**Kick-off: six-axis arm with pneumatic gripper for lathe tending**

The national training agency is tendering for robot arms that load and unload the compact CNC lathes in its technical colleges. It will take 450 a year. We will bid with an enclosed six-axis arm, complete with gripper and valves. The colleges already have the controller cabinets and pedestals.

What the arm must do:
- Reach 920 mm from the shoulder axis to the tool flange, and carry 3.7 kg there, gripper included.
- Turn its three large joints at 300°/s or more.
- Return to a taught point within 0.05 mm.
- Fold its elbow at least 135° to the side that faces the lathe, because the blank rack stands close to the pedestal.
- Grip round blanks cut from 22 and 25 mm bar, up to 0.5 kg, and blow chips off the chuck.
- Keep hold of the blank if power or air fails.

Where it works: coolant spray and swarf, IP65. Swarf must not be able to snag or cut the drive wiring.

What it meets:
- Pedestal: flat top, three M12 threads on a 212 mm circle, two 8 mm pins on a 176 mm circle.
- Tools: ISO 9409-1-31.5-4-M5 flange, since the colleges own other grippers.
- Cabinet: six 230 V three-phase servo outputs, and 24 V.
- Air: 6 bar through 4 mm tube.

People: students work near it, outside the cell's guard. With the drives off, an instructor must be able to free any single joint. College technicians do the servicing with hand tools, so wear parts should be trade sizes that will still be sold in ten years. The arm is lifted on to its pedestal with a workshop hoist and may weigh 65 kg at most.

Money: the tender is decided largely on price. Aim for a works cost of €12,000 without the cabinet. Processes and suppliers are open.

---

**What the stretched arm asks of the shoulder**

The worst case at rest is the arm held out level. I split the 920 mm into 400 mm of upper arm, 450 mm of forearm and 70 mm from wrist centre to flange. With its centre 100 mm beyond the flange, the load gives 3.7 × 9.81 × 1.02 = 37 N m. For the links I estimate 7 kg of upper arm, 10 kg of elbow, 5 kg of forearm, 2 kg of wrist and nearly 1 kg of valves, which add about 110 N m. Axis 2 must therefore hold about 147 N m continuously.

At 385°/s the same arm, with about 10 kg m² of inertia, carries ½ × 10 × 6.7² = 225 J. Something must absorb that if the controller fails to brake.

**Where the forearm goes when it folds**

A forked elbow, with both links in one plane, is the obvious layout. But at a 135° fold a 114 mm forearm and a 130 mm upper arm overlap for the first 150 mm from the pivot, and both would have to be cut away there. I put the upper arm to one side instead. Its inner face lies 153 mm from axis 1, while the forearm runs 20 mm from it. The plug on the forearm's side still passes the upper arm with about 32 mm to spare. The price is a twist of some 37 N m in the upper arm.

**Getting the wiring through the joints**

Swarf rules out cables along the outside, so the middle of each joint must be free. A motor in line with its reducer blocks it. A ring motor round the cable tube would work, but the tube is 35 mm outside and the rotor of a 60 mm stator is only 34 mm. It would take a larger motor with a hollow brake and a hollow encoder, and the cost aim rules that out.

Axes 1 to 4 therefore share one layout: a plain servo motor stands beside the axis and drives a hollow cycloidal reducer through a spur pair. The tubes have bores of 30, 30, 21 and 15 mm. The reducer's own bearings carry the next link.

| Axis | Ratio | Needed at rest, N m | Rated, N m | Reducer, N m |
|---|---|---|---|---|
| 1 | 102 | no gravity load | 156 | 170 |
| 2 | 102 | about 147 | 156 | 170 |
| 3 | 68 | about 50 | 64 | 65 |
| 4 | 37 | about 7 | 10 | 25 |

For axis 2 the rating is 0.85 × 1.8 N m × 102. Axis 1 needs less, but using the same unit twice saves a set of parts. At 435°/s its motor turns at 774 rad/s, and its back-EMF is 0.4/√3 × 774 = 179 V, inside the cabinet's 230 V. The 4 N m brake holds 4 × 102 = 408 N m at the joint.

Motor 3 is 125 mm long with brake and encoder, and the upper arm is about 80 mm thick. So motors 3 and 4 both sit in the elbow, and the upper arm houses only the harness.

**A wrist without a motor in the hand**

A motor for axis 6 in the tilting hand would be 78 mm long before any gearing, longer than the whole 70 mm hand. Both wrist motors therefore lie in the forearm. Each drives through a planetary gearhead, a mitre pair and a 20:80 spur pair. Axis 6 goes on through a shaft along axis 5 and a 16:24 bevel pair. Tilting also turns the flange, and the controller must correct for this.

With the load's centre 100 mm beyond the flange, axis 5 needs 36.3 N × 0.17 m = 6.2 N m and has 8.5. With it 53 mm off centre, axis 6 needs 1.9 N m and has 3. At axis 5's 20 N m peak its gearhead gives 20/4 = 5 N m, its whole rating, before gear losses, so the current limit must come down.

Backlash would spoil the repeatability, so each large spur wheel is split. Springs between the halves press one on each flank of the pinion. The bevel gears are shimmed.

**Castings, at 450 a year**

Base, shoulder, upper arm, elbow, forearm and four covers are sand-cast A356. Die-casting tools for nine such shapes don't pay at this volume, and sand cores make the closed, curved rooms that the drives need. Iron would break the mass limit. The link walls are 5 to 7 mm. At axis 2's 350 N m peak the upper arm's open section sees about 350,000/73,000 = 5 MPa in bending, and from its twist, then 88 N m, about 3 × 88,000/(230 × 7²) = 23 MPa. A356 yields above 80 MPa, so in normal running casting sets the wall, not strength. A blow on axis 2's end stop, at 18 kN × 66 mm = 1,190 N m on average, would raise the twist's share to about 80 MPa, too much unless the screwed-on cover stiffens the section; that must be checked, and the wall thickened if need be.

The wrist's two housings and the gripper's body are milled from 6061, because they are small and full of close bores. Gear cases are turned from iron bar. On axes 1 and 3 the joint seal runs on the iron itself; on axes 2 and 4 it runs on a hardened sleeve on the link.

**When the controller fails to stop it**

Axes 1 to 3 have steel dogs that run into steel blocks through pads of soft aluminium. On axis 2 a pad is 25 mm long. Crushed to half, it takes the 225 J at an average of about 18 kN, and is then replaced. Axis 1 turns a whole circle, so its dog pushes a floating ring until the ring's lug meets a block. Axis 5 ends at the root of its fork one way and at the forearm's end the other. Axes 4 and 6 rely on the controller.

**Air and grip**

Five 4 mm hoses make an 11 mm bundle, which would nearly fill the 15 mm tube of axis 4. So one hose runs inside, and the regulator and valves ride on the forearm.

The gripper has a 28 mm piston: 616 mm² × 0.6 MPa = 370 N. A 35° wedge turns its 7 mm stroke into 4.9 mm at each jaw, with 370/(2 tan 35°) = 264 N before friction. The fingers are long, so they load the guides hard, and I expect roughly 120 N to remain at the blank. That still holds about 40 N along the blank, against 5 N of weight at rest. Stretched at 435°/s it must also bear 0.5 × 7.6² × 1.1 = 32 N outward, plus braking. The closing valve is open without current, and a check valve keeps the pressure in if the supply fails. At the manifold's inlet it would feed the nozzle's valves too, and a failure while they blow would empty the gripper. So it is a cartridge inside the manifold, in the supply way between the nozzle's two valves, which come first, and the gripper's two. The cylinder and 2.1 m of hose, with a 2.5 mm bore, hold about 13 cm³ at 6 bar. At rest the blank stays put down to about 6 × 5/40 = 0.75 bar, so some 13 × 5.25 = 68 cm³ of free air may leak out first. With the air off, the closing valve's hand override frees the jaws.

If a hose tears between the valves and the tool, the grip is still lost. Against that the closing line needs, before release, a pilot-operated check valve on the tool, past the branch to the pressure switch, with a hand vent of its own. Its place on the tool head, and a path for its pilot hose from the opening line, have to be worked out; the model that follows lacks both valve and vent.

**Wiring, assembly and service**

One harness runs from the base's connector plate to the forearm. Axis 4 turns furthest, ±270°, so 660 mm of harness lies free there. Even if all the turn became twist, that is 410° per metre; the wires bear 500. Axis 1 reaches 180/0.34 = 529 and axis 3 152.5/0.305 = 500, so both need more free length.

The motors and joint units are built on the bench. Then follow:
1. base with floor plate and boards, unit 1 and stop ring;
2. shoulder, unit 2 and upper arm;
3. elbow with units 3 and 4, then forearm;
4. harness, then the wrist as one sealed unit;
5. covers, valves and tool.

Covers come off with hex keys. Ball bearings, most seals and all screws are trade sizes.

**Check against the brief**

- Reach 920 mm: met, 400 + 450 + 70.
- Load 3.7 kg: met at rest by the sums above, except on axis 2: 147 of 156 N m is too close for estimated link masses, which must be taken from the model. The reducers' tilting capacity, and the peaks of 350 N m on a 170 N m unit and 140 N m on a 65 N m one, must be confirmed with the supplier.
- 300°/s: met; 435, 385 and 500°/s.
- 0.05 mm: missed if a point is approached from both sides. I estimate wrist play at about 0.02 mm either way, and axis 1's spur pair adds 0.12/35.5/33 × 920/2 = 0.05. Its backlash must shrink, or all approaches come from one side; then to be tested.
- Elbow fold 135°: met, 152.5° on the lathe side. The other way, the pressure switch on the forearm would run into the shoulder before the joint's limit, which must be brought in.
- 22 and 25 mm blanks: met; the 22 mm one leaves 0.7 mm of travel at each jaw.
- Blow-off: to be tested, with a nozzle beside the gripper that ends about 80 mm behind the fingertips.
- Grip without power: met at rest; at speed not shown, so the grip must be measured and the speed limited to suit. Without air: missed if a hose to the tool tears; if the supply fails, to be tested, since it depends on leakage.
- IP65: to be tested.
- Drive wiring: met, all inside from the base's socket on. The tool's hoses and sensor line do pass the wrist outside.
- Pedestal, flange and air: met; 212, 176 and 31.5 mm circles, 4 mm tube. Cabinet: 230 V and 24 V met; the agency must say if it reads RS-485 encoders.
- Freeing one joint: met, by a selector and a button on the base. It needs the cabinet's 24 V. Once freed, axis 2 or 3 can drop: the base still needs a plate that says to prop the arm first.
- Hand-tool service: met for the covers; a whole joint unit comes out too, but only after a user socket is unsoldered so that the harness can leave the tube; missed for the bearings of the motors and the wrist, which are pressed or bonded in. The user socket's leads still need an eight-way plug that passes the 15 mm tube, and its room behind the port plate has to be worked out (the model still lacks this plug). Motors and wrist are stocked as exchange units whose bearings we renew at the works, which adds to the cost of spares.
- Trade sizes: met for ball bearings and most seals. The thin joint seals, the reducers, the motor kits and the valve manifold with its check valve are special, and their ten-year supply must be agreed.
- 65 kg: met, 55 kg. Lifting eyes or sling points for the hoist aren't in the model yet.
- €12,000: not costed; we need quotes before bidding. The shared unit of axes 1 and 2, one small motor type for axes 4 to 6, solid-shaft motors and sand casting serve it.

The main compromise is axis 5. The bare arm tilts from −122° to 132°, but with this tool and valve group the cell must keep it between −87° and 117°.

design.py (build123d, millimetres) builds the pieces and their assembly, and ends with product, the parts list, where each made piece names the folder of its shop programs. Its other words: bodies: what moves as one, the first standing still; joins: how the copies of a body hold; joints: a tree, each at 0 in the pose drawn; stops: copies that meet at the end of a range; couples: gears, screws, belts and cables; followers: pushed along until they touch; order: each copy with the way it comes from, and how far; show: about six seconds of the product at work; stands: false if it is held, hung or bolted down; mounted: what a wall, door or bench holds; pushed: stays until it is moved on; yearly: how many are made in a year; spec: the ratings, loads, sizes and flows of such a product; drives: what moves each axis; tools: tool points with their payload; harnesses: wires and cables with their ends, holds and runs, cut to length; tolerances: datums, sizes and fits that matter, by piece. Part 1 of 6:

FILE: design.py
"""Enclosed six-axis arm, 920 mm reach and 3.7 kg load, with a valve group and a pneumatic wedge gripper."""

import math
from bisect import bisect
from collections import defaultdict
from dataclasses import dataclass
from functools import cache
from itertools import accumulate

from build123d import *


# ---------------------------------------------------------------- skeleton
SHOULDER_HEIGHT = 375
ARM_LENGTH = 400
ELBOW_OFFSET = 20  # axis 4 lies this far sideways of axis 1
FOREARM_LENGTH = 450
HAND_LENGTH = 70  # wrist centre to flange face
BASE_YAW = 20
POSE = (-46, -28, 122, 0, 86, 0)
RANGES = ((-180, 180), (-127.5, 127.5), (-152.5, 152.5), (-270, 270), (-122, 132), (-270, 270))
SPEEDS = (435, 385, 500, 995, 1065, 1445)
SEAM = 1  # gap between two links
BASE_TOP = 169
SHOULDER_RIM = 150  # along axis 2
ELBOW_SIDE_RIM = 105  # along axis 3
ELBOW_FRONT_RIM = 160  # along axis 4
WRIST_BACK = 58  # wrist centre to the forearm's end
SHOULDER_FOOT = BASE_TOP + SEAM - SHOULDER_HEIGHT
FOREARM_END = FOREARM_LENGTH - WRIST_BACK

# Each link has z along its length and y along the axes 2, 3 and 5.
BASE = Rot(0, 0, BASE_YAW)
SHOULDER = BASE * Pos(0, 0, SHOULDER_HEIGHT) * Rot(0, 0, POSE[0])
ARM = SHOULDER * Rot(0, POSE[1], 0)
ELBOW = ARM * Pos(0, ELBOW_OFFSET, ARM_LENGTH) * Rot(0, POSE[2], 0)
FOREARM = ELBOW * Rot(0, 0, POSE[3])
WRIST = FOREARM * Pos(0, 0, FOREARM_LENGTH)
HAND = WRIST * Rot(0, POSE[4], 0)
TOOL = HAND * Pos(0, 0, HAND_LENGTH) * Rot(0, 0, POSE[5])

# ---------------------------------------------------------------- fits and standards
SLIP = 0.05  # a pilot is this much under its bore
LEAD_IN = 0.5
BACKLASH = 0.06  # off each spur tooth of the joint units
BOND = 0.04  # play of a bonded seat
DOWEL_PLAY = 0.02  # in the part that comes off its dowels
SHIM = 0.5  # nominal; each is picked at assembly, in steps of 0.01
GASKET = 1
GASKET_GAP = 0.85  # the gasket is squeezed by 15%
GASKET_BAND = 4  # under a flat plate, so that its screws can squeeze it
GASKET_EYE = 10
PITCH = {2.5: 0.45, 3: 0.5, 4: 0.7, 5: 0.8, 6: 1, 8: 1.25}
CLEARANCE = {2.5: 2.9, 3: 3.4, 4: 4.5, 5: 5.5, 6: 6.6, 8: 9, 12: 13.5}
CAP_HEAD = {2.5: (4.5, 2), 3: (5.5, 2.5), 4: (7, 3), 5: (8.5, 4), 6: (10, 5), 8: (13, 6)}  # ISO 4762: head, key
BEARINGS = {"6001": (12, 28, 8), "698": (8, 19, 6), "696": (6, 15, 5), "6801": (12, 21, 5), "6900": (10, 22, 6), "6803": (17, 26, 5), "6808": (40, 52, 7)}
KEYS = {8: (2, 1.2, 1), 10: (3, 1.8, 1.4)}  # DIN 6885, by shaft: the key's side, its depth in the shaft and in the hub
KEY_LENGTH = 6
UP = (Align.CENTER, Align.CENTER, Align.MIN)


# ---------------------------------------------------------------- modelling aids
def tight(bore):
    """The size of a seat that is shrunk or pressed into a bore."""
    return bore + (0.02 if bore <= 12 else 0.04 if bore <= 40 else 0.05)


def journal(bore):
    """The size of a seat for a bearing's inner ring, k5 to m5."""
    return bore + (0.005 if bore <= 10 else 0.01 if bore <= 20 else 0.015)


def bearing_bore(outside):
    """The size of a seat for a bearing's outer ring, N6."""
    return outside - (0.008 if outside <= 10 else 0.012 if outside <= 30 else 0.02)


def sliding_bore(outside):
    """The size of a seat that an outer ring slides into, H6."""
    return outside + 0.01


def polar(radius, angles):
    return [(radius * math.cos(math.radians(a)), radius * math.sin(math.radians(a))) for a in angles]


def spread(count, start=None):
    """Even angles round a circle, half a step off zero unless a start is given."""
    return [(180 / count if start is None else start) + 360 * k / count for k in range(count)]


def corners(x, y, centre=(0, 0)):
    return [(centre[0] + i * x, centre[1] + j * y) for i, j in ((1, 1), (-1, 1), (-1, -1), (1, -1))]


def facing(way, at):
    """The plane that looks along an axis, at that coordinate."""
    normal = Vector(*(int(way[0] + "1") * (way[1] == axis) for axis in "XYZ"))
    across = {"+X": (0, 1, 0), "-X": (0, -1, 0), "+Y": (-1, 0, 0)}.get(way, (1, 0, 0))
    return Plane(normal * (at * int(way[0] + "1")), x_dir=across, z_dir=normal)


def outline(points, plane=Plane.XY, radius=0):
    """A face through the points; a third number, or radius, rounds that corner."""
    with BuildSketch(plane, mode=Mode.PRIVATE) as sketch:
        Polygon(*[p[:2] for p in points], align=None)
        for x, y, *own in points:
            if own or radius:
                fillet(sketch.vertices().sort_by_distance((x, y, 0))[0], own[0] if own else radius)
    return sketch.sketch


def lathe(points, plane=Plane.XY, mode=Mode.ADD):
    """Revolves a half section of (diameter, height) about the plane's normal."""
    half = outline([(d / 2, *rest) for d, *rest in points], Plane(plane.origin, x_dir=plane.x_dir, z_dir=-plane.y_dir))
    return revolve(half, Axis(plane.origin, plane.z_dir), mode=mode)


def stepped(start, *steps, edge=0.3, inside=False):
    """One side of a half section: (diameter, end) after (diameter, end) from start on, with the open edges broken."""
    points, way = [], math.copysign(edge, steps[-1][1] - start)
    ease = 2 * edge if inside else -2 * edge
    for k, (d, end) in enumerate(steps):
        first, last = (not 0 <= n < len(steps) or (steps[n][0] - d) / ease > 1.5 for n in (k - 1, k + 1))
        points += [(d + ease, start), (d, start + way)] if first else [(d, start)]
        points += [(d, end - way), (d + ease, end)] if last else [(d, end)]
        start = end
    return points


def half_section(outside, inside=None):
    """Closes the outer side of a turned piece with its bore, or with its axis."""
    return [*outside, *(inside or [(0, outside[0][1]), (0, outside[-1][1])])[::-1]]


def rod(d, low, high, plane=Plane.XY, at=(0, 0)):
    """A round bar along the plane's normal."""
    start = Plane(plane.from_local_coords((*at, min(low, high))), x_dir=plane.x_dir, z_dir=plane.z_dir)
    return Solid.make_cylinder(d / 2, abs(high - low), start)


def block(xs, ys, zs):
    return Solid.make_box(*(abs(b - a) for a, b in (xs, ys, zs)), Plane((min(xs), min(ys), min(zs))))


def prism(points, low, high, plane=Plane.XY, radius=0, mode=Mode.ADD):
    return extrude(outline(points, plane.offset(low), radius), high - low, dir=plane.z_dir, mode=mode)


def remove(*solids):
    add(list(solids), mode=Mode.SUBTRACT)


@dataclass
class Holes:
    """Like holes that go down from a plane. A thread is drawn plain, with its drilled end below it."""
    plane: Plane
    spots: list
    d: float
    depth: float
    kind: str = "plain"  # plain, tapped, reamed or flat
    through: bool = False
    above: float = 0  # metal that stands over the plane
    sink: float = 0  # diameter of a countersink
    fine: float = 0  # a fine pitch

    @property
    def pitch(self):
        return self.fine or PITCH[self.d]

    @property
    def drill(self):
        return self.d - self.pitch if self.kind == "tapped" else self.d - 0.2 * (self.kind == "reamed")

    @property
    def drill_depth(self):
        return self.depth + (0 if self.through else 2 * self.pitch if self.kind == "tapped" else 0.5 * (self.kind == "reamed"))

    def seats(self, depth=0):
        """Where the screws sit."""
        return [self.plane.location * Pos(x, y, -depth) for x, y in self.spots]

    def reversed(self):
        """The same through holes, from their other end."""
        plane = Plane(self.plane.offset(-self.depth).origin, x_dir=self.plane.x_dir, z_dir=-self.plane.z_dir)
        return Holes(plane, [(x, -y) for x, y in self.spots], self.d, self.depth, through=True)

    def solids(self):
        mouth = [(self.sink, 0), (self.d, (self.d - self.sink) / 2)] if self.sink else [(self.d, self.above)]
        points = [(0, self.above), *mouth, (self.d, -self.depth)]
        if self.drill_depth > self.depth:
            points += [(self.drill, -self.depth), (self.drill, -self.drill_depth)]
        points.append((0, -self.drill_depth - (0 if self.through or self.kind == "flat" else 0.3 * self.drill)))
        with BuildPart(mode=Mode.PRIVATE) as hole:
            lathe(points)
        return [hole.part.solid().moved(seat) for seat in self.seats()]


def drill(*tables):
    for holes in tables:
        remove(*holes.solids())


def radial(place, radius, angle, height, *sizes, **more):
    """One hole that points at the z axis of a place."""
    return Holes(Plane(place * Rot(0, 0, angle) * facing("+X", radius).location), [(0, height)], *sizes, **more)


def mirrored(spots):
    """The same spots, seen from below."""
    return [(x, -y) for x, y in spots]


@dataclass(frozen=True)
class Keyseat:
    """A key's pocket on the +x side of a shaft."""
    shaft: int
    middle: float

    @property
    def floor(self):
        return Plane((self.shaft / 2 - KEYS[self.shaft][1], 0, self.middle), x_dir=(0, 0, 1), z_dir=(1, 0, 0))


def cut_keyseats(*keyseats):
    for seat in keyseats:
        with BuildSketch(seat.floor, mode=Mode.PRIVATE) as slot:
            SlotOverall(KEY_LENGTH, KEYS[seat.shaft][0])
        extrude(slot.sketch, KEYS[seat.shaft][0], dir=seat.floor.z_dir, mode=Mode.SUBTRACT)


def cut_keyway(bore, low, high):
    side, _, depth = KEYS[bore]
    remove(block((0, bore / 2 + depth), (-side / 2, side / 2), (low, high)))


def tooth(module, teeth, backlash):
    """Radius and half angle at the root, the pitch circle and the tip of an involute tooth."""
    pitch, angle = module * teeth / 2, math.radians(20)
    base = pitch * math.cos(angle)
    involute = lambda r: math.tan(a := math.acos(min(base / r, 1))) - a
    half = (math.pi * module / 2 - backlash) / (2 * pitch) + involute(pitch)
    radii = [pitch - 1.25 * module, *([base] if base > pitch - 1.2 * module else []), pitch + 0.1 * module, pitch + module]
    return [(r, half - involute(r)) for r in radii]


def gear_face(gear):
    """The outline of a spur gear at its lower face, with a tooth on +x."""
    flank, edges = tooth(gear.module, gear.teeth, gear.backlash), []
    point = lambda r, a: Vector(r * math.cos(a), r * math.sin(a), gear.low)
    for k in range(gear.teeth):
        middle, step = 2 * math.pi * k / gear.teeth, 2 * math.pi / gear.teeth
        up, down = ([point(r, middle + side * a) for r, a in flank] for side in (-1, 1))
        for side in (up, down):
            edges += [Edge.make_three_point_arc(*side[-3:]), *([Edge.make_line(*side[:2])] if len(side) > 3 else [])]
        edges += [Edge.make_line(up[-1], down[-1]), Edge.make_line(down[0], point(flank[0][0], middle + step - flank[0][1]))]
    return Face(Wire(edges))


# ---------------------------------------------------------------- sculpted bodies
def section(plane, half, wide, n=2, lean=0.03):
    """A closed curve across a link: half along the plane's x, wide along its y, where the mould draws; n is its fullness."""
    edges, turns = [], [k * math.pi / 400 for k in range(201)]
    for i, j in ((1, 1), (-1, 1), (-1, -1), (1, -1)):
        fine = [Vector(i * (half - lean * wide * r * (1 - r)) * max(math.cos(t), 0) ** (2 / n) * (t < turns[-1]), j * wide * r)
                for t in turns for r in [math.sin(t) ** (2 / n)]]
        run = [0, *accumulate((b - a).length for a, b in zip(fine, fine[1:]))]
        spots = [(bisect(run, s := run[-1] * k / 6) - 1, s) for k in range(1, 6)]
        points = [fine[0], *(fine[k] + (fine[k + 1] - fine[k]) * ((s - run[k]) / (run[k + 1] - run[k])) for k, s in spots), fine[-1]]
        ways = [way.normalized() * (run[-1] / 6 * i * j) for way in (Vector(-i * lean, j), Vector(-i, 0))]
        edges.append(Edge.make_spline(points[::i * j], ways[::i * j], parameters=list(range(7)), scale=False))
    return plane * Wire(edges)


def even(rows, count):
    """Rows at even steps, on curves that pass through the given ones and never overshoot them."""
    steps = [math.hypot(b[0] - a[0], max(abs(v - u) for u, v in zip(a[1:4], b[1:4]))) for a, b in zip(rows, rows[1:])]
    rates = [[(v - u) / h for u, v in zip(a, b)] for a, b, h in zip(rows, rows[1:], steps)]
    slopes = [rates[0], *([2 * p * q / (p + q) if p * q > 0 else 0 for p, q in zip(a, b)] for a, b in zip(rates, rates[1:])), rates[-1]]
    out = []
    for i in range(count):
        s, k = i * sum(steps) / (count - 1), 0
        while k < len(steps) - 1 and s > steps[k]:
            s, k = s - steps[k], k + 1
        t, h = s / steps[k], steps[k]
        out.append([(1 + 2 * t) * (1 - t) ** 2 * a + t * (1 - t) ** 2 * h * p + t * t * (3 - 2 * t) * b + t * t * (t - 1) * h * q
                    for a, b, p, q in zip(rows[k], rows[k + 1], slopes[k], slopes[k + 1])])
    return out


def limb(rows, count):
    """A straight link through rows of (z, y0, y1, half width in x, fullness)."""
    rows, wires = even(rows, count), []
    for k, (z, y0, y1, wide, n) in enumerate(rows):
        a, b = rows[max(k - 1, 0)], rows[min(k + 1, count - 1)]
        steep = min(math.hypot(1, max(abs(b[1] - a[1]), abs(b[2] - a[2])) / (b[0] - a[0])), 4)
        wires.append(section(Plane((0, (y0 + y1) / 2, z), x_dir=(0, 1, 0), z_dir=(0, 0, 1)), (y1 - y0) / 2, wide, n, 0.03 * steep))
    return Solid.make_loft(wires)


@cache
def knee(rows, wall=0):
    """A link that turns a corner, through rows of (inner y, z, outer y, z, half width in x); with wall, the room inside it."""
    wires = []
    for k, row in enumerate(rows):
        before, after = rows[max(k - 1, 0)], rows[min(k + 1, len(rows) - 1)]
        inner, outer = Vector(0, *row[:2]), Vector(0, *row[2:4])
        ways = [Vector(0, after[i + 1] - before[i + 1], before[i] - after[i]).normalized() for i in (0, 2)]
        side = math.copysign(wall, ways[1].dot(inner - outer))
        inner, outer = inner - ways[0] * side, outer + ways[1] * side
        plane = Plane((inner + outer) / 2, x_dir=inner - outer, z_dir=(inner - outer).cross(Vector(1, 0, 0)))
        wires.append(section(plane, (inner - outer).length / 2, row[4] - wall))
    return Solid.make_loft(wires)


def beyond(plane):
    """All that lies over a plane."""
    return rod(1200, 0, 300, plane)


def rim_of(skin, plane, count=24):
    """Points round the line in which a plane meets a skin, in the plane's coordinates."""
    points = []
    for x, y in polar(1, spread(count, 0)):
        hits = skin.find_intersection_points(Axis(plane.origin, plane.x_dir * x + plane.y_dir * y))
        reach = max((p - plane.origin).dot(plane.x_dir * x + plane.y_dir * y) for p, _ in hits)
        points.append((x * reach, y * reach))
    return points


def inset(points, by):
    """A smooth anticlockwise outline, drawn in by an even amount."""
    ways = [Vector(a[1] - b[1], b[0] - a[0]).normalized() for a, b in zip(points[-1:] + points, points[1:] + points[:1])]
    return [(x + way.X * by, y + way.Y * by) for (x, y), way in zip(points, ways)]


def loop(points, plane=Plane.XY):
    return plane * Wire([Edge.make_spline([Vector(*p) for p in points], periodic=True, parameters=list(range(len(points) + 1)))])


def dome(rim, rows, wall=0):
    """A cover over a rim, through contours of (height, half width, low end, high end); with wall, the room under it."""
    wide, low, high = max(x for x, _ in rim), min(y for _, y in rim), max(y for _, y in rim)
    rows = even([(0, wide, low, high), *rows], 14)
    rows = [[2 * a - b for a, b in zip(*rows[:2])], *rows]
    wires = []
    for k, (z, w, a, b) in enumerate(rows):
        before, after = rows[max(k - 1, 0)], rows[min(k + 1, len(rows) - 1)]
        slope = math.atan2(before[1] - after[1], after[0] - before[0])
        step, drop = wall * math.cos(slope), wall * math.sin(slope)
        points = [(x * (w - step) / wide, a + step + (y - low) * (b - a - 2 * step) / (high - low)) for x, y in rim]
        wires.append(loop(points, Plane.XY.offset(z - drop)))
    return Solid.make_loft(wires)


# ---------------------------------------------------------------- skins
WALL = 6
COVER_WALL = 4.5
SHOULDER_ROWS = ((87, -228, -86, -245, 87), (88, -205, -88, -205, 88), (89, -182, -92, -165, 89), (90, -158, -97, -124, 91),
                 (91, -135, -102, -84, 92), (92, -118, -105, -44, 93), (94, -107, -104, -3, 94), (97, -101, -94, 37, 95),
                 (101, -98, -70, 69, 96), (106, -96, -37, 87, 96), (112, -95, 2, 91, 95), (120, -94, 40, 90, 95),
                 (129, -93, 77, 89, 94), (139, -92, 114, 89, 92), (150, -90, 150, 90, 90), (163, -89, 185, 90, 89))
ELBOW_ROWS = ((56, 182, -56, 192, 56), (57, 160, -57, 160, 57), (58, 140, -58, 128, 58), (59, 120, -61, 96, 60),
              (61, 102, -68, 64, 65), (63, 89, -75, 32, 73), (67, 81, -77, 0, 81), (72, 76, -69, -32, 85),
              (77, 73, -50, -57, 86), (82, 71, -22, -73, 85), (88, 69, 10, -79, 81), (94, 68, 43, -76, 75),
              (99, 67, 75, -69, 69), (105, 66, 105, -66, 66), (113, 66, 134, -65, 65))
SHOULDER_LID_TILT = -49
SHOULDER_LID = Plane(facing("-Y", 0).rotated((SHOULDER_LID_TILT, 0, 0)).location * Pos(0, -7, 41))
ELBOW_LID_TILT = 35
ELBOW_LID = Plane(facing("-Y", 0).rotated((ELBOW_LID_TILT, 0, 0)).location * Pos(0, 6, 12))
SHOULDER_DOME = ((11, 76, -89, 87), (23, 67, -81, 80), (33, 55, -70, 75), (40, 43, -62, 72), (48, 37, -54, 62),
                 (57, 28, -36, 40), (63, 12, -14, 16))
ELBOW_DOME = ((13, 77, -88, 84), (27, 69, -80, 67), (40, 55, -66, 46), (50, 36, -48, 23), (56, 13, -26, 0))
ARM_ROWS = ((0, 154, 238, 94, 3.5), (60, 154, 238, 88, 3.4), (150, 155, 237, 78, 3.1), (260, 155, 235, 70, 3),
            (340, 154, 233, 65, 3.2), (ARM_LENGTH, 153, 232, 63, 3.4))
ARM_LID = facing("+Y", 209)
FOREARM_ROWS = ((ELBOW_FRONT_RIM - 15, -57, 57, 57, 2), (ELBOW_FRONT_RIM, -57, 57, 57, 2), (220, -54, 54, 53, 2.1),
                (280, -53, 53, 49, 2.7), (330, -54, 54, 46, 3.6), (FOREARM_END, -55, 55, 44, 6), (FOREARM_END + 12, -55, 55, 44, 6))


@cache
def arm_skin(wall=0):
    """The upper arm, closed at each end by a round about its axis."""
    rows = [(z, y0 + wall, y1 - wall, wide - wall, n) for z, y0, y1, wide, n in ARM_ROWS]
    ends = []
    for (z, y0, y1, wide, n), way in ((rows[0], -1), (rows[-1], 1)):
        end = []
        for f in (0.1, 0.2, 0.3, 0.45, 0.6, 0.75, 0.87, 0.95):
            out = math.sqrt(1 - f * f)
            half = (y1 - y0) / 2 * (1 - out ** n) ** (1 / n)
            end.append((z + way * wide * out, (y0 + y1) / 2 - half, (y0 + y1) / 2 + half, wide * f, 2.5 + (n - 2.5) * f ** 3))
        ends.append(end)
    return limb([*ends[0], *rows, *ends[1][::-1]], 40)


@cache
def forearm_skin(wall=0):
    return limb([(z, y0 + wall, y1 - wall, wide - wall, n) for z, y0, y1, wide, n in FOREARM_ROWS], 14)


@cache
def shoulder_rim():
    return rim_of(knee(SHOULDER_ROWS), SHOULDER_LID)


@cache
def elbow_rim():
    return rim_of(knee(ELBOW_ROWS), ELBOW_LID)


# ---------------------------------------------------------------- standard parts
def hexagon(across, low, high, mode=Mode.ADD):
    prism(polar(across / math.sqrt(3), spread(6, 0)), low, high, mode=mode)


def shank(d, length):
    return [(0, -length), (0.78 * d, -length), (d, 0.11 * d - length)]


@cache
def make_cap_screw(d, length):
    head, key = CAP_HEAD[d]
    with BuildPart() as screw:
        lathe([*shank(d, length), (d, 0), (head, 0), (head, 0.9 * d), (0.9 * head, d), (0, d)])
        hexagon(key, 0.45 * d, d, Mode.SUBTRACT)
    return screw.part


@cache
def make_button_screw(d, length):
    with BuildPart() as screw:
        lathe([*shank(d, length), (d, 0), (1.9 * d, 0), (1.9 * d, 0.08 * d), (1.72 * d, 0.22 * d), (0.85 * d, 0.55 * d), (0, 0.55 * d)])
        hexagon({3: 2, 4: 2.5, 5: 3}[d], 0.1 * d, 0.55 * d, Mode.SUBTRACT)
    return screw.part


@cache
def make_set_screw(d, length):
    with BuildPart() as screw:
        lathe([*shank(d, length), (d, 0), (0, 0)])
        hexagon(d / 2, -0.4 * length, 0, Mode.SUBTRACT)
    return screw.part


@cache
def make_dowel(d, length):
    with BuildPart() as pin:
        lathe(half_section(stepped(0, (d, length), edge=0.4)))
    return pin.part


@cache
def make_ring(bore, outside, width):
    with BuildPart() as ring:
        lathe(half_section(stepped(0, (outside, width), edge=0.2), stepped(0, (bore, width), edge=0.2, inside=True)))
    return ring.part


@cache
def make_washer(bore, outside, thickness):
    with BuildPart() as washer:
        add(rod(outside, 0, thickness))
        remove(rod(bore + 0.1, 0, thickness))
    return washer.part


LOCK_WASHER = (4.6, 7.6, 0.9)  # DIN 127 B for M4, pressed flat
SPRING_PIN = (2, 10, 0.4)  # ISO 8752: size, length, wall
CIRCLIP = (20, 1.2)  # DIN 471
CIRCLIP_GROOVE = (19, 1.3)
CIRCLIP_EDGE = 1.5  # shaft beyond the groove


@cache
def make_lock_washer():
    bore, outside, thickness = LOCK_WASHER
    with BuildPart() as washer:
        add(rod(outside, 0, thickness))
        remove(rod(bore, 0, thickness), block((0, outside), (-0.15, 0.15), (0, thickness)))
    return washer.part


@cache
def make_spring_pin():
    d, length, wall = SPRING_PIN
    with BuildPart() as pin:
        lathe(half_section(stepped(0, (d, length), edge=0.15)))
        remove(rod(d - 2 * wall, 0, length), block((0, d), (-0.12, 0.12), (0, length)))
    return pin.part


@cache
def make_circlip():
    inner, back, lug, gap = CIRCLIP_GROOVE[0] / 2, 2.6, 4, 3.6
    with BuildPart() as clip:
        with BuildSketch():
            with Locations((0, 0.2 * back)):
                Circle(inner + 0.8 * back)
            Rectangle(gap + 2 * lug, inner + lug, align=(Align.CENTER, Align.MAX))
            Circle(inner + lug, mode=Mode.INTERSECT)
            Circle(inner, mode=Mode.SUBTRACT)
            Rectangle(gap, inner + 2 * lug, align=(Align.CENTER, Align.MAX), mode=Mode.SUBTRACT)
            with Locations(*polar(inner + lug / 2, (251, 289))):  # for the pliers
                Circle(1, mode=Mode.SUBTRACT)
        extrude(amount=CIRCLIP[1])
    return clip.part


WAVE_SPRING = (0.25, 1, 0.2)  # its strip, its fitted height, and how far it is drawn into its seat


@cache
def make_wave_spring(number):
    """Three waves that bear on a bearing's outer ring."""
    (strip, fitted, pressed), outside = WAVE_SPRING, BEARINGS[number][1]
    rise = lambda angle: (fitted + pressed - strip) * math.sin(math.radians(1.5 * angle)) ** 2 - pressed
    wave = lambda d, z: Edge.make_spline([Vector(*polar(d / 2, [a])[0], z + rise(a)) for a in spread(24, 0)], periodic=True, parameters=list(range(25)))
    edges = [wave(outside - 3.8, 0), wave(outside - 0.4, 0), wave(outside - 0.4, strip), wave(outside - 3.8, strip)]
    with BuildPart() as spring:
        add(Solid(Shell([Face.make_surface_from_curves(a, b) for a, b in zip(edges, edges[1:] + edges[:1])])))
    return spring.part


@cache
def make_key(shaft):
    with BuildPart() as key:
        with BuildSketch():
            SlotOverall(KEY_LENGTH, KEYS[shaft][0])
        extrude(amount=KEYS[shaft][0])
    return key.part


def raceway(number, gap=0):
    """The line between a bearing's rings."""
    bore, outside, width = BEARINGS[number]
    land, ridge = (bore + share * (outside - bore) + 2 * gap for share in (0.32, 0.5))
    low, high = (width / 2 + side * (width + gap) / 5 for side in (-1, 1))
    return [(land, 0), (land, low), (ridge, low), (ridge, high), (land, high), (land, width)]


@cache
def make_inner_ring(number):
    bore, _, width = BEARINGS[number]
    with BuildPart() as ring:
        lathe(half_section(raceway(number), stepped(0, (bore, width), edge=0.2, inside=True)))
    return ring.part


@cache
def make_outer_ring(number):
    _, outside, width = BEARINGS[number]
    with BuildPart() as ring:
        lathe(half_section(stepped(0, (outside, width), edge=0.2), raceway(number, gap=0.25)))
    return ring.part


@cache
def make_lip_seal(shaft, outside, width):
    step, lip = (outside - shaft) / 4, min(width / 4, 1)
    with BuildPart() as seal:
        lathe([(shaft + step / 2, 0), (outside, 0), (outside, width), (outside - step, width), (outside - step, 1.2 * lip),
               (shaft + 1.6 * step, 1.2 * lip), (shaft + 1.6 * step, width - lip), (shaft, width - lip), (shaft, width - 2 * lip)])
    return seal.part


@cache
def make_o_ring(bore, cord):
    with BuildPart() as ring:
        Torus((bore + cord) / 2, cord / 2)
    return ring.part


@cache
def make_standoff(d, across, length, stud):
    with BuildPart() as post:
        hexagon(across, 0, length)
        remove(rod(d, length - 2 * d, length))
        lathe([*shank(d, stud), (d, 0), (0, 0)])
    return post.part


HOSE = 4
PORT = 5  # M5 air ports
PORT_STUD = 4
FITTING_LENGTH = 17
ELBOW_HEIGHT = 11
ELBOW_REACH = 16


@cache
def make_straight_fitting():
    with BuildPart() as fitting:
        lathe(half_section(stepped(-PORT_STUD, (PORT, 0), (8.6, 14), (6.5, 15.5), (8.6, FITTING_LENGTH))))
        hexagon(9, 0, 5)
        remove(rod(2, -PORT_STUD, FITTING_LENGTH), rod(HOSE, 5, FITTING_LENGTH))
    return fitting.part


@cache
def make_elbow_fitting():
    outlet = Plane((0, 0, ELBOW_HEIGHT), x_dir=(0, 1, 0), z_dir=(1, 0, 0))
    with BuildPart() as fitting:
        lathe(half_section(stepped(-PORT_STUD, (PORT, 0), (7, ELBOW_HEIGHT))))
        hexagon(8, 0, 4)
        lathe(half_section(stepped(-4.5, (9, 13), (6.5, 14.5), (8.6, ELBOW_REACH))), outlet)
        remove(rod(2, -PORT_STUD, ELBOW_HEIGHT), rod(HOSE, -2, ELBOW_REACH, outlet))
    return fitting.part


CLIP_BAND = 2.3  # steel and its coating
CLIP_LEGS = 1.6
CLIP_WIDTH = 12


def clip_reach(d):
    """From the bundle's middle to the screw of a P-clip."""
    return d / 2 + 7.5


@cache
def make_p_clip(d):
    along, middle = facing("-Y", 0), (0, d / 2 + CLIP_BAND)
    with BuildPart() as clip:
        add(rod(d + 2 * CLIP_BAND, -CLIP_WIDTH / 2, CLIP_WIDTH / 2, along, middle))
        add(block((0, clip_reach(d) + 6), (-CLIP_WIDTH / 2, CLIP_WIDTH / 2), (0, CLIP_LEGS)))
        remove(rod(d, -CLIP_WIDTH, CLIP_WIDTH, along, middle), rod(5.3, 0, CLIP_LEGS, at=(clip_reach(d), 0)))
    return clip.part


# ---------------------------------------------------------------- servo motors
MOTOR_PILOT = 4.5
MOTOR_SEAL_ROOM = 3.5  # before the front bearing
MOTOR_LIP = 2  # wave spring and metal behind the rear bearing, which floats
BRAKE_PILOT = 2.5  # the housing's bore runs on past the end shield, and centres the brake
ENCODER_PILOT = (20, 1.5)  # the brake's recess, which centres the encoder
LEAD_HOLE = 6
ENCODER_D = 35
ENCODER_LENGTH = 12
ENCODER_BORE = 4
ENCODER_SCREWS = polar(14.5, (0, 180))
ENCODER_FOOT = 6
BRAKE_ANGLES = (30, 150, 270)


@dataclass(frozen=True)
class Motor:
    """The mounting face lies on z = 0 and the shaft points up."""
    frame: int
    stator: int
    stack: int
    winding: int
    rotor: int
    rotor_bore: int
    bearing: str
    seal: tuple  # shaft, outside, width
    nose: int  # the shaft's diameter at the pinion and the brake
    reach: tuple  # where the pinion sits
    pilot: int
    flange: int
    screw: int
    ear_angle: int  # keeps the screws' threads inside the gear case's seal track
    brake_length: int
    brake_screw: float
    brake_screw_length: int
    brake_torque: float
    brake_amps: float
    torque: float
    amps: float
    grams: tuple  # stack, windings, rotor, brake

    @property
    def stack_top(self):
        return -BEARINGS[self.bearing][2] - self.winding

    @property
    def stack_end(self):
        return self.stack_top - self.stack

    @property
    def front_wall(self):
        return MOTOR_PILOT - MOTOR_SEAL_ROOM - BEARINGS[self.bearing][2]

    @property
    def shield(self):
        return self.stack_end - LEAD_HOLE - 1

    @property
    def back(self):
        return self.shield - BEARINGS[self.bearing][2] - MOTOR_LIP

    @property
    def brake_end(self):
        return self.back - self.brake_length

    @property
    def brake_seat(self):
        return self.back + 2 * self.brake_screw - self.brake_screw_length

    @property
    def brake_spots(self):
        return polar(self.stator / 2 - 1.5 * self.brake_screw, BRAKE_ANGLES)

    @property
    def ears(self):
        return polar(self.frame / 2 + self.screw + 0.5, (self.ear_angle, 180 - self.ear_angle, 180 + self.ear_angle, 360 - self.ear_angle))

    @property
    def plate(self):
        """The outline of the flange."""
        (x, y), side = self.ears[0], self.frame / 2 + 0.5
        quarter = [(side, 0.3 * side), (x + 0.8 * self.screw, y + self.screw + 0.2)]
        half = [*quarter, *((-u, v) for u, v in quarter[::-1])]
        return [*half, *((-u, -v) for u, v in half)]


BIG_MOTOR = Motor(frame=65, stator=60, stack=55, winding=5, rotor=34, rotor_bore=16, bearing="6001", seal=(12, 19, 3), nose=10, reach=(9, 21),
                  pilot=36, flange=7, screw=4, ear_angle=65, brake_length=32, brake_screw=4, brake_screw_length=35, brake_torque=4, brake_amps=0.5,
                  torque=1.8, amps=4.5, grams=(570, 280, 290, 520))
MID_MOTOR = Motor(frame=49, stator=45, stack=60, winding=4, rotor=29, rotor_bore=11, bearing="698", seal=(8, 15, 3), nose=7, reach=(7, 17),
                  pilot=28, flange=6, screw=3, ear_angle=70, brake_length=28, brake_screw=3, brake_screw_length=30, brake_torque=2, brake_amps=0.35,
                  torque=1.1, amps=2.6, grams=(320, 120, 245, 250))
SMALL_MOTOR = Motor(frame=40, stator=36, stack=25, winding=4, rotor=19, rotor_bore=8, bearing="696", seal=(6, 12, 2), nose=5, reach=(7, 15),
                    pilot=25, flange=6, screw=3, ear_angle=65, brake_length=18, brake_screw=2.5, brake_screw_length=20, brake_torque=0.6, brake_amps=0.2,
                    torque=0.32, amps=1.3, grams=(115, 32, 42, 105))


def motor_housing_sides(m):
    outside = BEARINGS[m.bearing][1]
    blank = 2 * math.ceil(max(math.hypot(*p) for p in m.plate) + 0.5)
    bores = stepped(m.back - BRAKE_PILOT, (m.stator + 1, m.shield), (m.stator + BOND, m.stack_top), (m.stator - 3, m.front_wall),
                    (outside + BOND / 2, MOTOR_PILOT - MOTOR_SEAL_ROOM), (m.seal[1], MOTOR_PILOT), edge=0.2, inside=True)
    return (stepped(m.back - BRAKE_PILOT, (m.frame, -m.flange), (blank, 0), (m.pilot - SLIP, MOTOR_PILOT)),
            [*bores[:-4], (m.seal[1], MOTOR_PILOT - MOTOR_SEAL_ROOM), *bores[-2:]])


def motor_housing_holes(m):
    return [Holes(Plane.XY, m.ears, CLEARANCE[m.screw], m.flange, through=True),
            Holes(facing("+Y", m.frame / 2), [(0, m.stack_end - LEAD_HOLE / 2)], LEAD_HOLE, 4, through=True)]


@cache
def make_motor_housing(m):
    with BuildPart() as housing:
        lathe(half_section(*motor_housing_sides(m)))
        prism(m.plate, m.back - BRAKE_PILOT, MOTOR_PILOT, mode=Mode.INTERSECT)
        drill(*motor_housing_holes(m))
    return housing.part


def end_shield_sides(m):
    outside = BEARINGS[m.bearing][1]
    return (stepped(m.back, (tight(m.stator + 1), m.shield)),
            stepped(m.back, (outside - 4, m.back + MOTOR_LIP - WAVE_SPRING[1]), (sliding_bore(outside), m.shield), inside=True))


def end_shield_holes(m):
    return Holes(facing("-Z", m.back), [(x, -y) for x, y in m.brake_spots], m.brake_screw, m.shield - m.back, "tapped", through=True)


@cache
def make_end_shield(m):
    with BuildPart() as shield:
        lathe(half_section(*end_shield_sides(m)))
        drill(end_shield_holes(m))
    return shield.part


def motor_shaft_side(m):
    seat = journal(BEARINGS[m.bearing][0])
    return stepped(m.brake_end - 8, (ENCODER_BORE - BOND, m.brake_end), (tight(m.nose), m.back), (seat, m.shield),
                   (m.rotor_bore - BOND, m.front_wall), (seat, m.reach[0]), (tight(m.nose), m.reach[1]), edge=0.2)


@cache
def make_motor_shaft(m):
    with BuildPart() as shaft:
        lathe(half_section(motor_shaft_side(m)))
    return shaft.part


def stator_slots(m, liner=0):
    """The twelve slots, or the copper that lies in their liners."""
    inner, outer, slope = m.rotor / 2 + 1.5 + liner, 0.45 * m.stator - liner, math.tan(math.radians(8))
    slot = [(r, side * (r * slope - liner)) for r, side in ((inner, -1), (outer, -1), (outer, 1), (inner, 1))]
    return [Pos(0, 0, m.stack_end) * Rot(0, 0, angle) * outline(slot) for angle in spread(12, 0)]


@cache
def make_stator(m):
    with BuildPart() as stack:
        add(rod(m.stator, m.stack_end, m.stack_top))
        remove(rod(m.rotor + 1.2, m.stack_end, m.stack_top))
        extrude(Sketch(stator_slots(m)), m.stack, dir=(0, 0, 1), mode=Mode.SUBTRACT)
    return stack.part


@cache
def make_windings(m):
    with BuildPart() as windings:
        for low in (m.stack_top, m.stack_end - m.winding):
            lathe(half_section(stepped(low, (m.stator - 5, low + m.winding), edge=0.8),
                               stepped(low, (m.rotor + 4, low + m.winding), edge=0.8, inside=True)))
        extrude(Sketch(stator_slots(m, 0.2)), m.stack, dir=(0, 0, 1))
    return windings.part


@cache
def make_rotor(m):
    with BuildPart() as rotor:
        add(rod(m.rotor, m.stack_end, m.stack_top))
        remove(rod(m.rotor_bore, m.stack_end, m.stack_top))
        with Locations((0, 0, m.stack_end)), PolarLocations(m.rotor / 2, 10):  # between the magnets
            Box(4, 0.6, m.stack, align=UP, mode=Mode.SUBTRACT)
    return rotor.part


@cache
def make_brake(m):
    disc, hub = m.stator - 6 * m.brake_screw, m.nose + 7
    with BuildPart() as brake:
        lathe(half_section(stepped(m.brake_end, (m.stator, m.back - 8), (m.stator - 2, m.back - 3), (m.stator + 1 - SLIP, m.back))))
        remove(rod(ENCODER_PILOT[0], m.brake_end, m.brake_end + ENCODER_PILOT[1]))
        remove(rod(hub, m.brake_end, m.back), rod(disc + 1, m.back - 6.5, m.back - 2.5))
        for spot in m.brake_spots:
            remove(rod(CLEARANCE[m.brake_screw], m.brake_end, m.back, at=spot), rod(CAP_HEAD[m.brake_screw][0] + 0.5, m.brake_end, m.brake_seat, at=spot))
        remove(*(rod(2.5, m.brake_end, m.brake_end + 5.5, at=spot) for spot in ENCODER_SCREWS))
    return brake.part


@cache
def make_brake_disc(m):
    with BuildPart() as disc:
        lathe(half_section(stepped(m.back - 12, (m.nose + 6, m.back - 6), (m.stator - 6 * m.brake_screw, m.back - 3), (m.nose + 6, m.back)),
                           stepped(m.back - 12, (m.nose, m.back), inside=True)))
    return disc.part


ENCODER_SOCKET = (0, 9, -ENCODER_LENGTH)
ENCODER_INPUT = (0, ENCODER_D / 2, -4)  # its two pads for a thermistor


@cache
def make_encoder():
    with BuildPart() as encoder:
        lathe(half_section(stepped(-ENCODER_LENGTH, (ENCODER_D, 0), edge=0.8)))
        add(rod(ENCODER_PILOT[0] - SLIP, 0, ENCODER_PILOT[1] - 0.3))
        remove(rod(11, -8.5, ENCODER_PILOT[1]), rod(21, -7.5, -4.5))
        for x, y in ENCODER_SCREWS:
            remove(rod(CLEARANCE[2.5], -ENCODER_FOOT, 0, at=(x, y)), block((0.8 * x, 1.4 * x), (-3, 3), (-ENCODER_LENGTH, -ENCODER_FOOT)))
        with Locations(ENCODER_SOCKET):  # JST GH, five ways
            Box(7.7, 4.4, 3, align=UP, mode=Mode.SUBTRACT)
    return encoder.part


@cache
def make_encoder_disc():
    with BuildPart() as disc:
        lathe(half_section(stepped(-7, (20, -5), (9, 0)), stepped(-7, (ENCODER_BORE, 0), inside=True)))
    return disc.part


# ---------------------------------------------------------------- hollow joint units of axes 1 to 4
INPUT_MODULE = 1
REGISTER = 7  # the gear case's band that the casting centres
REGISTER_PLAY = 0.12
HUB_PILOT = 3  # a link's recess for the reducer's output
SEAL_WIDTH = 7
SEAT_RING = 19
CAST_STOCK = 2
MOTOR_BORE_ROOF = 3  # leaves the reducer's pilot a whole seat
TUBE_SEAL_GAP = 0.5  # over the reducer's output
OIL_ANGLE = -100  # the plug lies clear of the clip bracket
OIL_WAY_DEPTH = 8  # under the reducer's two free pin holes, into the side of the motor's bore
EARTH_BOLT = (4, 8)
EARTH_TONGUE = 0.8  # the ring terminal, under the lock washer
CASE_RING = (2, 1.6, 2.65)  # the O-ring in the register: its cord, the depth that is left for it, and its groove's width
RING_LEAD = 20  # degrees of the cone that squeezes it into its seat
RING_WAY = 2  # a sunk seat is this much wider down to that cone, so the O-ring passes the oil ports untouched
SLEEVE_WALL = 3
TRACK_LEAD = (2.3, 2)  # 30 degrees, on the diameter and along it; these tracks enter their joint seals from the back, with the lip
LIP_LEADS = {19: 2.2, 25: 2.5, 35: 3, 40: 3.2}  # DIN 3760, by shaft: how much thinner an end is that enters its seal against the lip
LIP_LEAD_LENGTH = 3  # 20 to 28 degrees
HUB_DOWEL = (5, 12, 5)  # pressed into a link, it clocks that on its reducer: size, length, and how far it stands out


@dataclass(frozen=True)
class Unit:
    """Motor, gear case and reducer. The reducer's flange lies on z = 0, its output looks up and the motor stands at +x."""
    motor: Motor
    teeth: tuple  # pinion, wheel
    ratio: int
    case: int
    track: int  # where the seal's lip runs
    seal: int
    depth: int  # of the gear case
    floor: int
    pilot: tuple
    flange: tuple  # diameter, thickness
    circle: int
    count: int
    screw: int
    screw_lengths: tuple  # into the gear case, into the casting
    pin: int  # pin holes lie between the screws, in four places
    pin_angles: tuple  # at each of these
    body: int
    height: int  # of the output face
    output: int
    output_circle: int
    output_angles: tuple
    dowel_angle: float
    output_screw: int
    output_screw_length: int
    shaft: int
    bore: int
    tube_bore: int
    ring: int  # hole in the casting's seat
    hub: int  # thickness of the next link's floor
    hub_hole: int  # the tube seal's seat
    hub_neck: int  # its shoulder
    torque: int
    grams: tuple  # housing, output, input

    @property
    def offset(self):
        return INPUT_MODULE * sum(self.teeth) / 2

    @property
    def total(self):
        return self.ratio * self.teeth[1] / self.teeth[0]

    @property
    def spots(self):
        return polar(self.circle / 2, spread(self.count))

    @property
    def output_spots(self):
        return polar(self.output_circle / 2, self.output_angles)

    @property
    def dowel_spot(self):
        return polar(self.output_circle / 2, [self.dowel_angle])[0]

    @property
    def spot_face(self):
        return self.output_circle + CAP_HEAD[self.output_screw][0] + 1.5

    @property
    def sunk_rim(self):
        """The rim of a casting that takes in the whole unit."""
        return self.height + 5.5

    @property
    def low_rim(self):
        """The rim of a casting that the unit stands on."""
        return REGISTER - self.depth

    @property
    def tube(self):
        return self.bore - 2

    @property
    def tube_end(self):
        """Also the back of the tube seal."""
        return self.height + TUBE_SEAL_GAP + SEAL_WIDTH

    def pin_spots(self, places):
        return polar(self.circle / 2, [place + side for place in places for side in self.pin_angles])

    @property
    def wheel_room(self):
        return INPUT_MODULE * (self.teeth[1] + 2) + 3

    @property
    def bracket_spots(self):
        return [(-self.wheel_room / 2 - 6, y) for y in (-8, 8)]


SCREW_GROUPS = tuple(middle + side for middle in spread(4, 0) for side in (-22, 0, 22))  # four groups of three
BIG_UNIT = Unit(BIG_MOTOR, teeth=(23, 71), ratio=33, case=164, track=150, seal=167, depth=30, floor=8, pilot=(112, 5), flange=(147, 14), circle=132,
                count=12, screw=6, screw_lengths=(25, 55), pin=8, pin_angles=(-5.5, 5.5), body=119, height=40,
                output=97, output_circle=76, output_angles=SCREW_GROUPS, dowel_angle=135, output_screw=8, output_screw_length=25,
                shaft=44, bore=37, tube_bore=30, ring=114, hub=12, hub_hole=55, hub_neck=53, torque=170, grams=(2500, 1100, 285))
MID_UNIT = Unit(MID_MOTOR, teeth=(23, 45), ratio=35, case=121, track=108, seal=122, depth=24, floor=6, pilot=(80, 4), flange=(106, 11), circle=95,
                count=8, screw=5, screw_lengths=(20, 45), pin=6, pin_angles=(-11, 11), body=83, height=34,
                output=68, output_circle=52, output_angles=tuple(spread(8, 0)), dowel_angle=112.5, output_screw=6, output_screw_length=20,
                shaft=33, bore=27, tube_bore=21, ring=80, hub=10, hub_hole=36, hub_neck=34, torque=65, grams=(1030, 430, 140))
SMALL_UNIT = Unit(SMALL_MOTOR, teeth=(21, 37), ratio=21, case=102, track=90, seal=105, depth=22, floor=6, pilot=(64, 4), flange=(86, 9), circle=77,
                  count=8, screw=4, screw_lengths=(16, 40), pin=4, pin_angles=(0,), body=68, height=28,
                  output=54, output_circle=41, output_angles=tuple(spread(8, 0)), dowel_angle=112.5, output_screw=5, output_screw_length=20,
                  shaft=26, bore=21, tube_bore=15, ring=64, hub=11, hub_hole=30, hub_neck=29, torque=25, grams=(580, 220, 80))
UNIT_1 = Pos(0, 0, BASE_TOP - BIG_UNIT.low_rim)  # in the base
UNIT_2 = Plane((0, SHOULDER_RIM - BIG_UNIT.sunk_rim, 0), x_dir=(0, 0, 1), z_dir=(0, 1, 0)).location  # in the shoulder
UNIT_3 = facing("+Y", ELBOW_SIDE_RIM - MID_UNIT.low_rim).location  # in the elbow
UNIT_4 = Pos(0, 0, ELBOW_FRONT_RIM - SMALL_UNIT.sunk_rim)  # in the elbow
HUB_1 = Pos(0, 0, -SHOULDER_HEIGHT) * UNIT_1  # the same places in the links that they drive
HUB_2 = UNIT_2
HUB_3 = Pos(0, ELBOW_OFFSET, ARM_LENGTH) * UNIT_3
HUB_4 = UNIT_4
SEAT_DOWELS = {BIG_UNIT: (24, 10), MID_UNIT: (20, 8)}  # two pin a unit with end stops to its casting: their length, and how deep they sit in the gear case
SEAT_DOWEL_ANGLES = (90, 270)


def gear_case_sides(u):
    upper = u.case - 2 if u is SMALL_UNIT else u.track
    outside = stepped(-u.depth, (u.case - REGISTER_PLAY, u.low_rim), (upper, 0), edge=LEAD_IN)
    return ([*outside[:-2], (upper, -TRACK_LEAD[1]), (upper - TRACK_LEAD[0], 0)],
            stepped(-u.depth, (u.tube, u.floor - u.depth), (u.wheel_room, -u.pilot[1] - 0.5), (u.pilot[0], 0), edge=LEAD_IN, inside=True))


def case_ring(u):
    """Bore and cord of the O-ring that shuts the oil room behind the joint seal."""
    return u.case - 2 * CASE_RING[0], CASE_RING[0]


def case_groove(u):
    return u.case - 2 * CASE_RING[1], CASE_RING[2], (REGISTER + CASE_RING[2]) / 2 - u.depth, u.case


def groove(d, width, end, outside):
    """A relief or a seal's groove, which ends at that height."""
    lathe([(d, end - width), (outside + 1, end - width), (outside + 1, end), (d, end)], mode=Mode.SUBTRACT)


def lip_lead(d, end, way):
    """The cone at a shaft's end, from there inward."""
    return [(round(d) - LIP_LEADS[round(d)], end), (d, end + way * LIP_LEAD_LENGTH)]


def earth_hole(plane, spot):
    return Holes(plane, [spot], EARTH_BOLT[0], EARTH_BOLT[1] + 2, "tapped")


def gear_case_holes(u):
    back, m = facing("-Z", -u.depth), u.motor
    holes = {"through": Holes(Plane.XY, u.spots[1:-1], CLEARANCE[u.screw], u.depth, through=True),
             "reducer": Holes(Plane.XY, [u.spots[0], u.spots[-1]], u.screw, u.screw_lengths[0] - u.flange[1] + 1.6, "tapped"),
             "motor": Holes(back, [(u.offset + x, y) for x, y in m.ears], m.screw, 3 * m.screw - 1.8, "tapped"),
             "oil": Holes(back, polar(u.wheel_room / 2 - 5, [OIL_ANGLE]), 5, u.floor, "tapped", through=True)}
    if u is BIG_UNIT:  # on the upright axis 1 the reducer's rim stands above the oil level, so these lead the oil from the ports to the gears
        holes["oil way"] = Holes(Plane.XY, u.pin_spots([0]), u.pin, OIL_WAY_DEPTH)
    if u is not SMALL_UNIT:
        holes["bracket"] = Holes(back, u.bracket_spots, 4, 10, "tapped")
        axes = [axis for axis, stop in BLOCKS.items() if stop.unit is u]
        holes["stop dowel"] = Holes(Plane.XY, u.pin_spots(angle for axis in axes for angle in BLOCK_ANGLES[axis]), u.pin + DOWEL_PLAY,
                                    BLOCKS[axes[0]].dowel_out - u.flange[1] + 0.5, "reamed")
        holes["seat dowel"] = Holes(back, polar(u.circle / 2, SEAT_DOWEL_ANGLES), u.pin, SEAT_DOWELS[u][1], "reamed")
    return holes


@cache
def make_gear_case(u):
    with BuildPart() as case:
        lathe(half_section(*gear_case_sides(u)))
        groove(*case_groove(u))
        remove(rod(u.motor.pilot, -u.depth, -MOTOR_BORE_ROOF, at=(u.offset, 0)))
        drill(*gear_case_holes(u).values())
    return case.part


def cable_tube_sides(u):
    floor = u.floor - u.depth
    outside = stepped(-u.depth, (tight(u.tube), floor), (u.bore, floor + 1.5), (u.tube, u.tube_end))
    return [*outside[:-2], *lip_lead(u.tube, u.tube_end, -1)[::-1]], stepped(-u.depth, (u.tube_bore, u.tube_end), edge=0.4, inside=True)


@cache
def make_cable_tube(u):
    with BuildPart() as tube:
        lathe(half_section(*cable_tube_sides(u)))
    return tube.part


def wear_sleeve_sides(u):
    low, high = u.height - HUB_PILOT, u.sunk_rim + SEAM
    return ([(u.track - TRACK_LEAD[0], low), (u.track, low + TRACK_LEAD[1]), *stepped(low, (u.track, high))[2:]],
            stepped(low, (u.track - 2 * SLEEVE_WALL, high), edge=LEAD_IN, inside=True))


@cache
def make_wear_sleeve(u):
    """The hardened, plunge-ground track for the seal of a sunk unit; it is shrunk on to the link's spigot."""
    with BuildPart() as sleeve:
        lathe(half_section(*wear_sleeve_sides(u)))
    return sleeve.part


@dataclass(frozen=True)
class Spur:
    module: float
    teeth: int
    low: float
    high: float
    bore: float = 0
    backlash: float = BACKLASH

    @property
    def tip(self):
        return self.module * (self.teeth + 2)


def spur_teeth(gear):
    extrude(gear_face(gear), gear.high - gear.low, dir=(0, 0, 1))


def pinion_of(u):
    return Spur(INPUT_MODULE, u.teeth[0], *u.motor.reach, u.motor.nose)


def wheel_of(u):
    return Spur(INPUT_MODULE, u.teeth[1], u.motor.reach[0] + 1 - u.depth, u.motor.reach[1] - 1 - u.depth, u.shaft)


def spur_sides(gear):
    return stepped(gear.low, (gear.tip, gear.high), edge=0.15), stepped(gear.low, (gear.bore, gear.high), inside=True)


@cache
def make_spur_gear(gear):
    with BuildPart() as wheel:
        spur_teeth(gear)
        lathe(half_section(spur_sides(gear)[1]), mode=Mode.SUBTRACT)
    return wheel.part


@cache
def make_reducer_housing(u):
    with BuildPart() as housing:
        lathe(half_section(stepped(-u.pilot[1], (u.pilot[0] - SLIP, 0), u.flange, (u.body, u.height - HUB_PILOT - 1), edge=LEAD_IN),
                           stepped(-u.pilot[1], (u.shaft + 3, u.height / 3), (u.output + 1, u.height - HUB_PILOT - 1), inside=True)))
        drill(Holes(Plane.XY.offset(u.flange[1]), u.spots, CLEARANCE[u.screw], u.flange[1], through=True),
              Holes(Plane.XY.offset(u.flange[1]), u.pin_spots(spread(4, 0)), u.pin + DOWEL_PLAY, u.flange[1], through=True))
    return housing.part


def output_thread(u):
    return u.output_screw_length - u.hub + 2.5


@cache
def make_reducer_output(u):
    low = u.height / 3 + 0.3
    with BuildPart() as output:
        lathe(half_section(stepped(low, (u.output - SLIP, u.height), edge=LEAD_IN), stepped(low, (u.shaft + 3, u.height), inside=True)))
        drill(Holes(Plane.XY.offset(u.height), u.output_spots, u.output_screw, output_thread(u), "flat"),
              Holes(Plane.XY.offset(u.height), [u.dowel_spot], HUB_DOWEL[0] + SLIP, HUB_DOWEL[2] + 0.5, "flat"))
    return output.part


@cache
def make_reducer_input(u):
    wheel = wheel_of(u)
    with BuildPart() as shaft:
        lathe(half_section(stepped(wheel.low, (tight(u.shaft), wheel.high), (u.shaft + 2, u.height - 1)),
                           stepped(wheel.low, (u.bore, u.height - 1), inside=True)))
    return shaft.part


BRACKET_SHEET = 2.5
BRACKET_HALF = 14
BRACKET_END = 8  # past the tie
BRACKET_NECK = (10, 7)  # width and length of the waist that the trunk is tied to

BUNDLES = {BIG_UNIT: (15, 47), MID_UNIT: (13, 66)}  # the trunk's size, and how far behind the gear case it is held


def bent_strip(points, thickness, low, high, plane):
    """Sheet along a path of square corners, bent at a radius of its thickness."""
    with BuildSketch(plane.offset(low), mode=Mode.PRIVATE) as edge:
        with BuildLine():
            FilletPolyline(*points, radius=1.5 * thickness)
        trace(line_width=thickness)
    extrude(edge.sketch, high - low, dir=plane.z_dir)


def clip_bracket_path(u):
    upright, foot = -u.bore / 2 - BRACKET_SHEET / 2, -u.depth - BRACKET_SHEET / 2
    return [(u.bracket_spots[0][0] - 5, foot), (upright, foot), (upright, -u.depth - BUNDLES[u][1] - BRACKET_END)]


def clip_bracket_holes(u):
    return Holes(facing("-Z", -u.depth - BRACKET_SHEET), u.bracket_spots, CLEARANCE[4], BRACKET_SHEET, through=True)


@cache
def make_clip_bracket(u):
    tie, (neck, length) = -u.depth - BUNDLES[u][1], BRACKET_NECK
    with BuildPart() as bracket:
        bent_strip(clip_bracket_path(u), BRACKET_SHEET, -BRACKET_HALF, BRACKET_HALF, facing("-Y", 0))
        remove(*(block((-u.case, 0), (side * neck / 2, side * BRACKET_HALF), (tie - length / 2, tie + length / 2)) for side in (-1, 1)))
        drill(clip_bracket_holes(u))
    return bracket.part


# ---------------------------------------------------------------- end stops of axes 1 to 3
# The controller brakes before each limit. If it fails, a dog on the link's hub runs at a block on the reducer's flange and crushes a pad of soft aluminium,
# which is then replaced; a drive's peak torque alone leaves no mark on it. Stretched, loaded and at full speed, axes 1 to 3 bring 290, 230 and 80 J.
# The pads lose up to half their length and end at 32, 28 and 19 kN. Two dowels lead this through the flange into the gear case, and two more into
# the casting; a pair shears at 90 kN (axis 3: 50).
OVERTRAVEL = 1.5  # degrees from the controller's limit to the pad
STOP_DOWELS = {"Stop dowel 8": (8, 18), "Long stop dowel 8": (8, 32), "Stop dowel 6": (6, 28)}
STOP_DOWEL_END = (0.025, 6)  # the pressed end, ground to r6 for an H7 hole: its oversize and its length
PAD_PIN_DEPTH = 4.5  # under the pad


@dataclass(frozen=True)
class Pad:
    unit: Unit
    sheet: int
    width: int
    arc: float
    alloy: str


PADS = {1: Pad(BIG_UNIT, 6, 11, 13, "5052-H32"), 2: Pad(BIG_UNIT, 10, 10, 22, "1050-H14"), 3: Pad(MID_UNIT, 6, 6, 16, "5052-H32")}


@dataclass(frozen=True)
class Stop:
    """An arc on the reducer's screw circle, about +x, that stands on z = 0."""
    name: str
    unit: Unit
    tooth: tuple  # half its angle, its height
    screw: int
    screws: tuple  # their angles
    seat: float  # metal under their heads
    foot: tuple = (0, 0)
    dowel: str = ""
    dowels: tuple = ()
    grip: float = 0  # how far the dowels are pressed in; the ends of their holes trap them
    pad: Pad = None  # lies against the tooth, on the foot or on the hub
    sunk: bool = False  # the foot has round ends, and lies in a pocket of the hub like a key

    @property
    def height(self):
        return self.tooth[1]

    @property
    def reach(self):
        return self.tooth[0] + (self.pad.arc if self.pad else 0)

    @property
    def dowel_out(self):
        return STOP_DOWELS[self.dowel][1] - self.grip

    @property
    def pad_angles(self):
        return [side * (self.tooth[0] + self.pad.arc / 2) for side in (-1, 1)]

    def spots(self, angles):
        return polar(self.unit.circle / 2, angles)

    @property
    def holes(self):
        top = self.height if self.screws[-1] < self.tooth[0] else self.foot[1]
        holes = {"counterbores": Holes(Plane.XY.offset(top), self.spots(self.screws), CAP_HEAD[self.screw][0] + 0.5, top - self.seat, "flat"),
                 "screw holes": Holes(Plane.XY.offset(self.seat), self.spots(self.screws), CLEARANCE[self.screw], self.seat, through=True)}
        if self.pad and self.foot[1]:
            holes["pin holes"] = Holes(Plane.XY.offset(self.foot[1]), self.spots(self.pad_angles), SPRING_PIN[0], self.foot[1], through=True)
        if self.dowel:
            d, spots = STOP_DOWELS[self.dowel][0], self.spots(self.dowels)
            holes["dowel holes"] = Holes(facing("-Z", 0), spots, d, self.grip, "reamed")
            if self.height < self.grip + d / 2:  # too low for a blind hole: a step is left
                holes["pilot holes"] = Holes(Plane.XY.offset(self.height), spots, d - 1.2, self.height, through=True)
        return holes
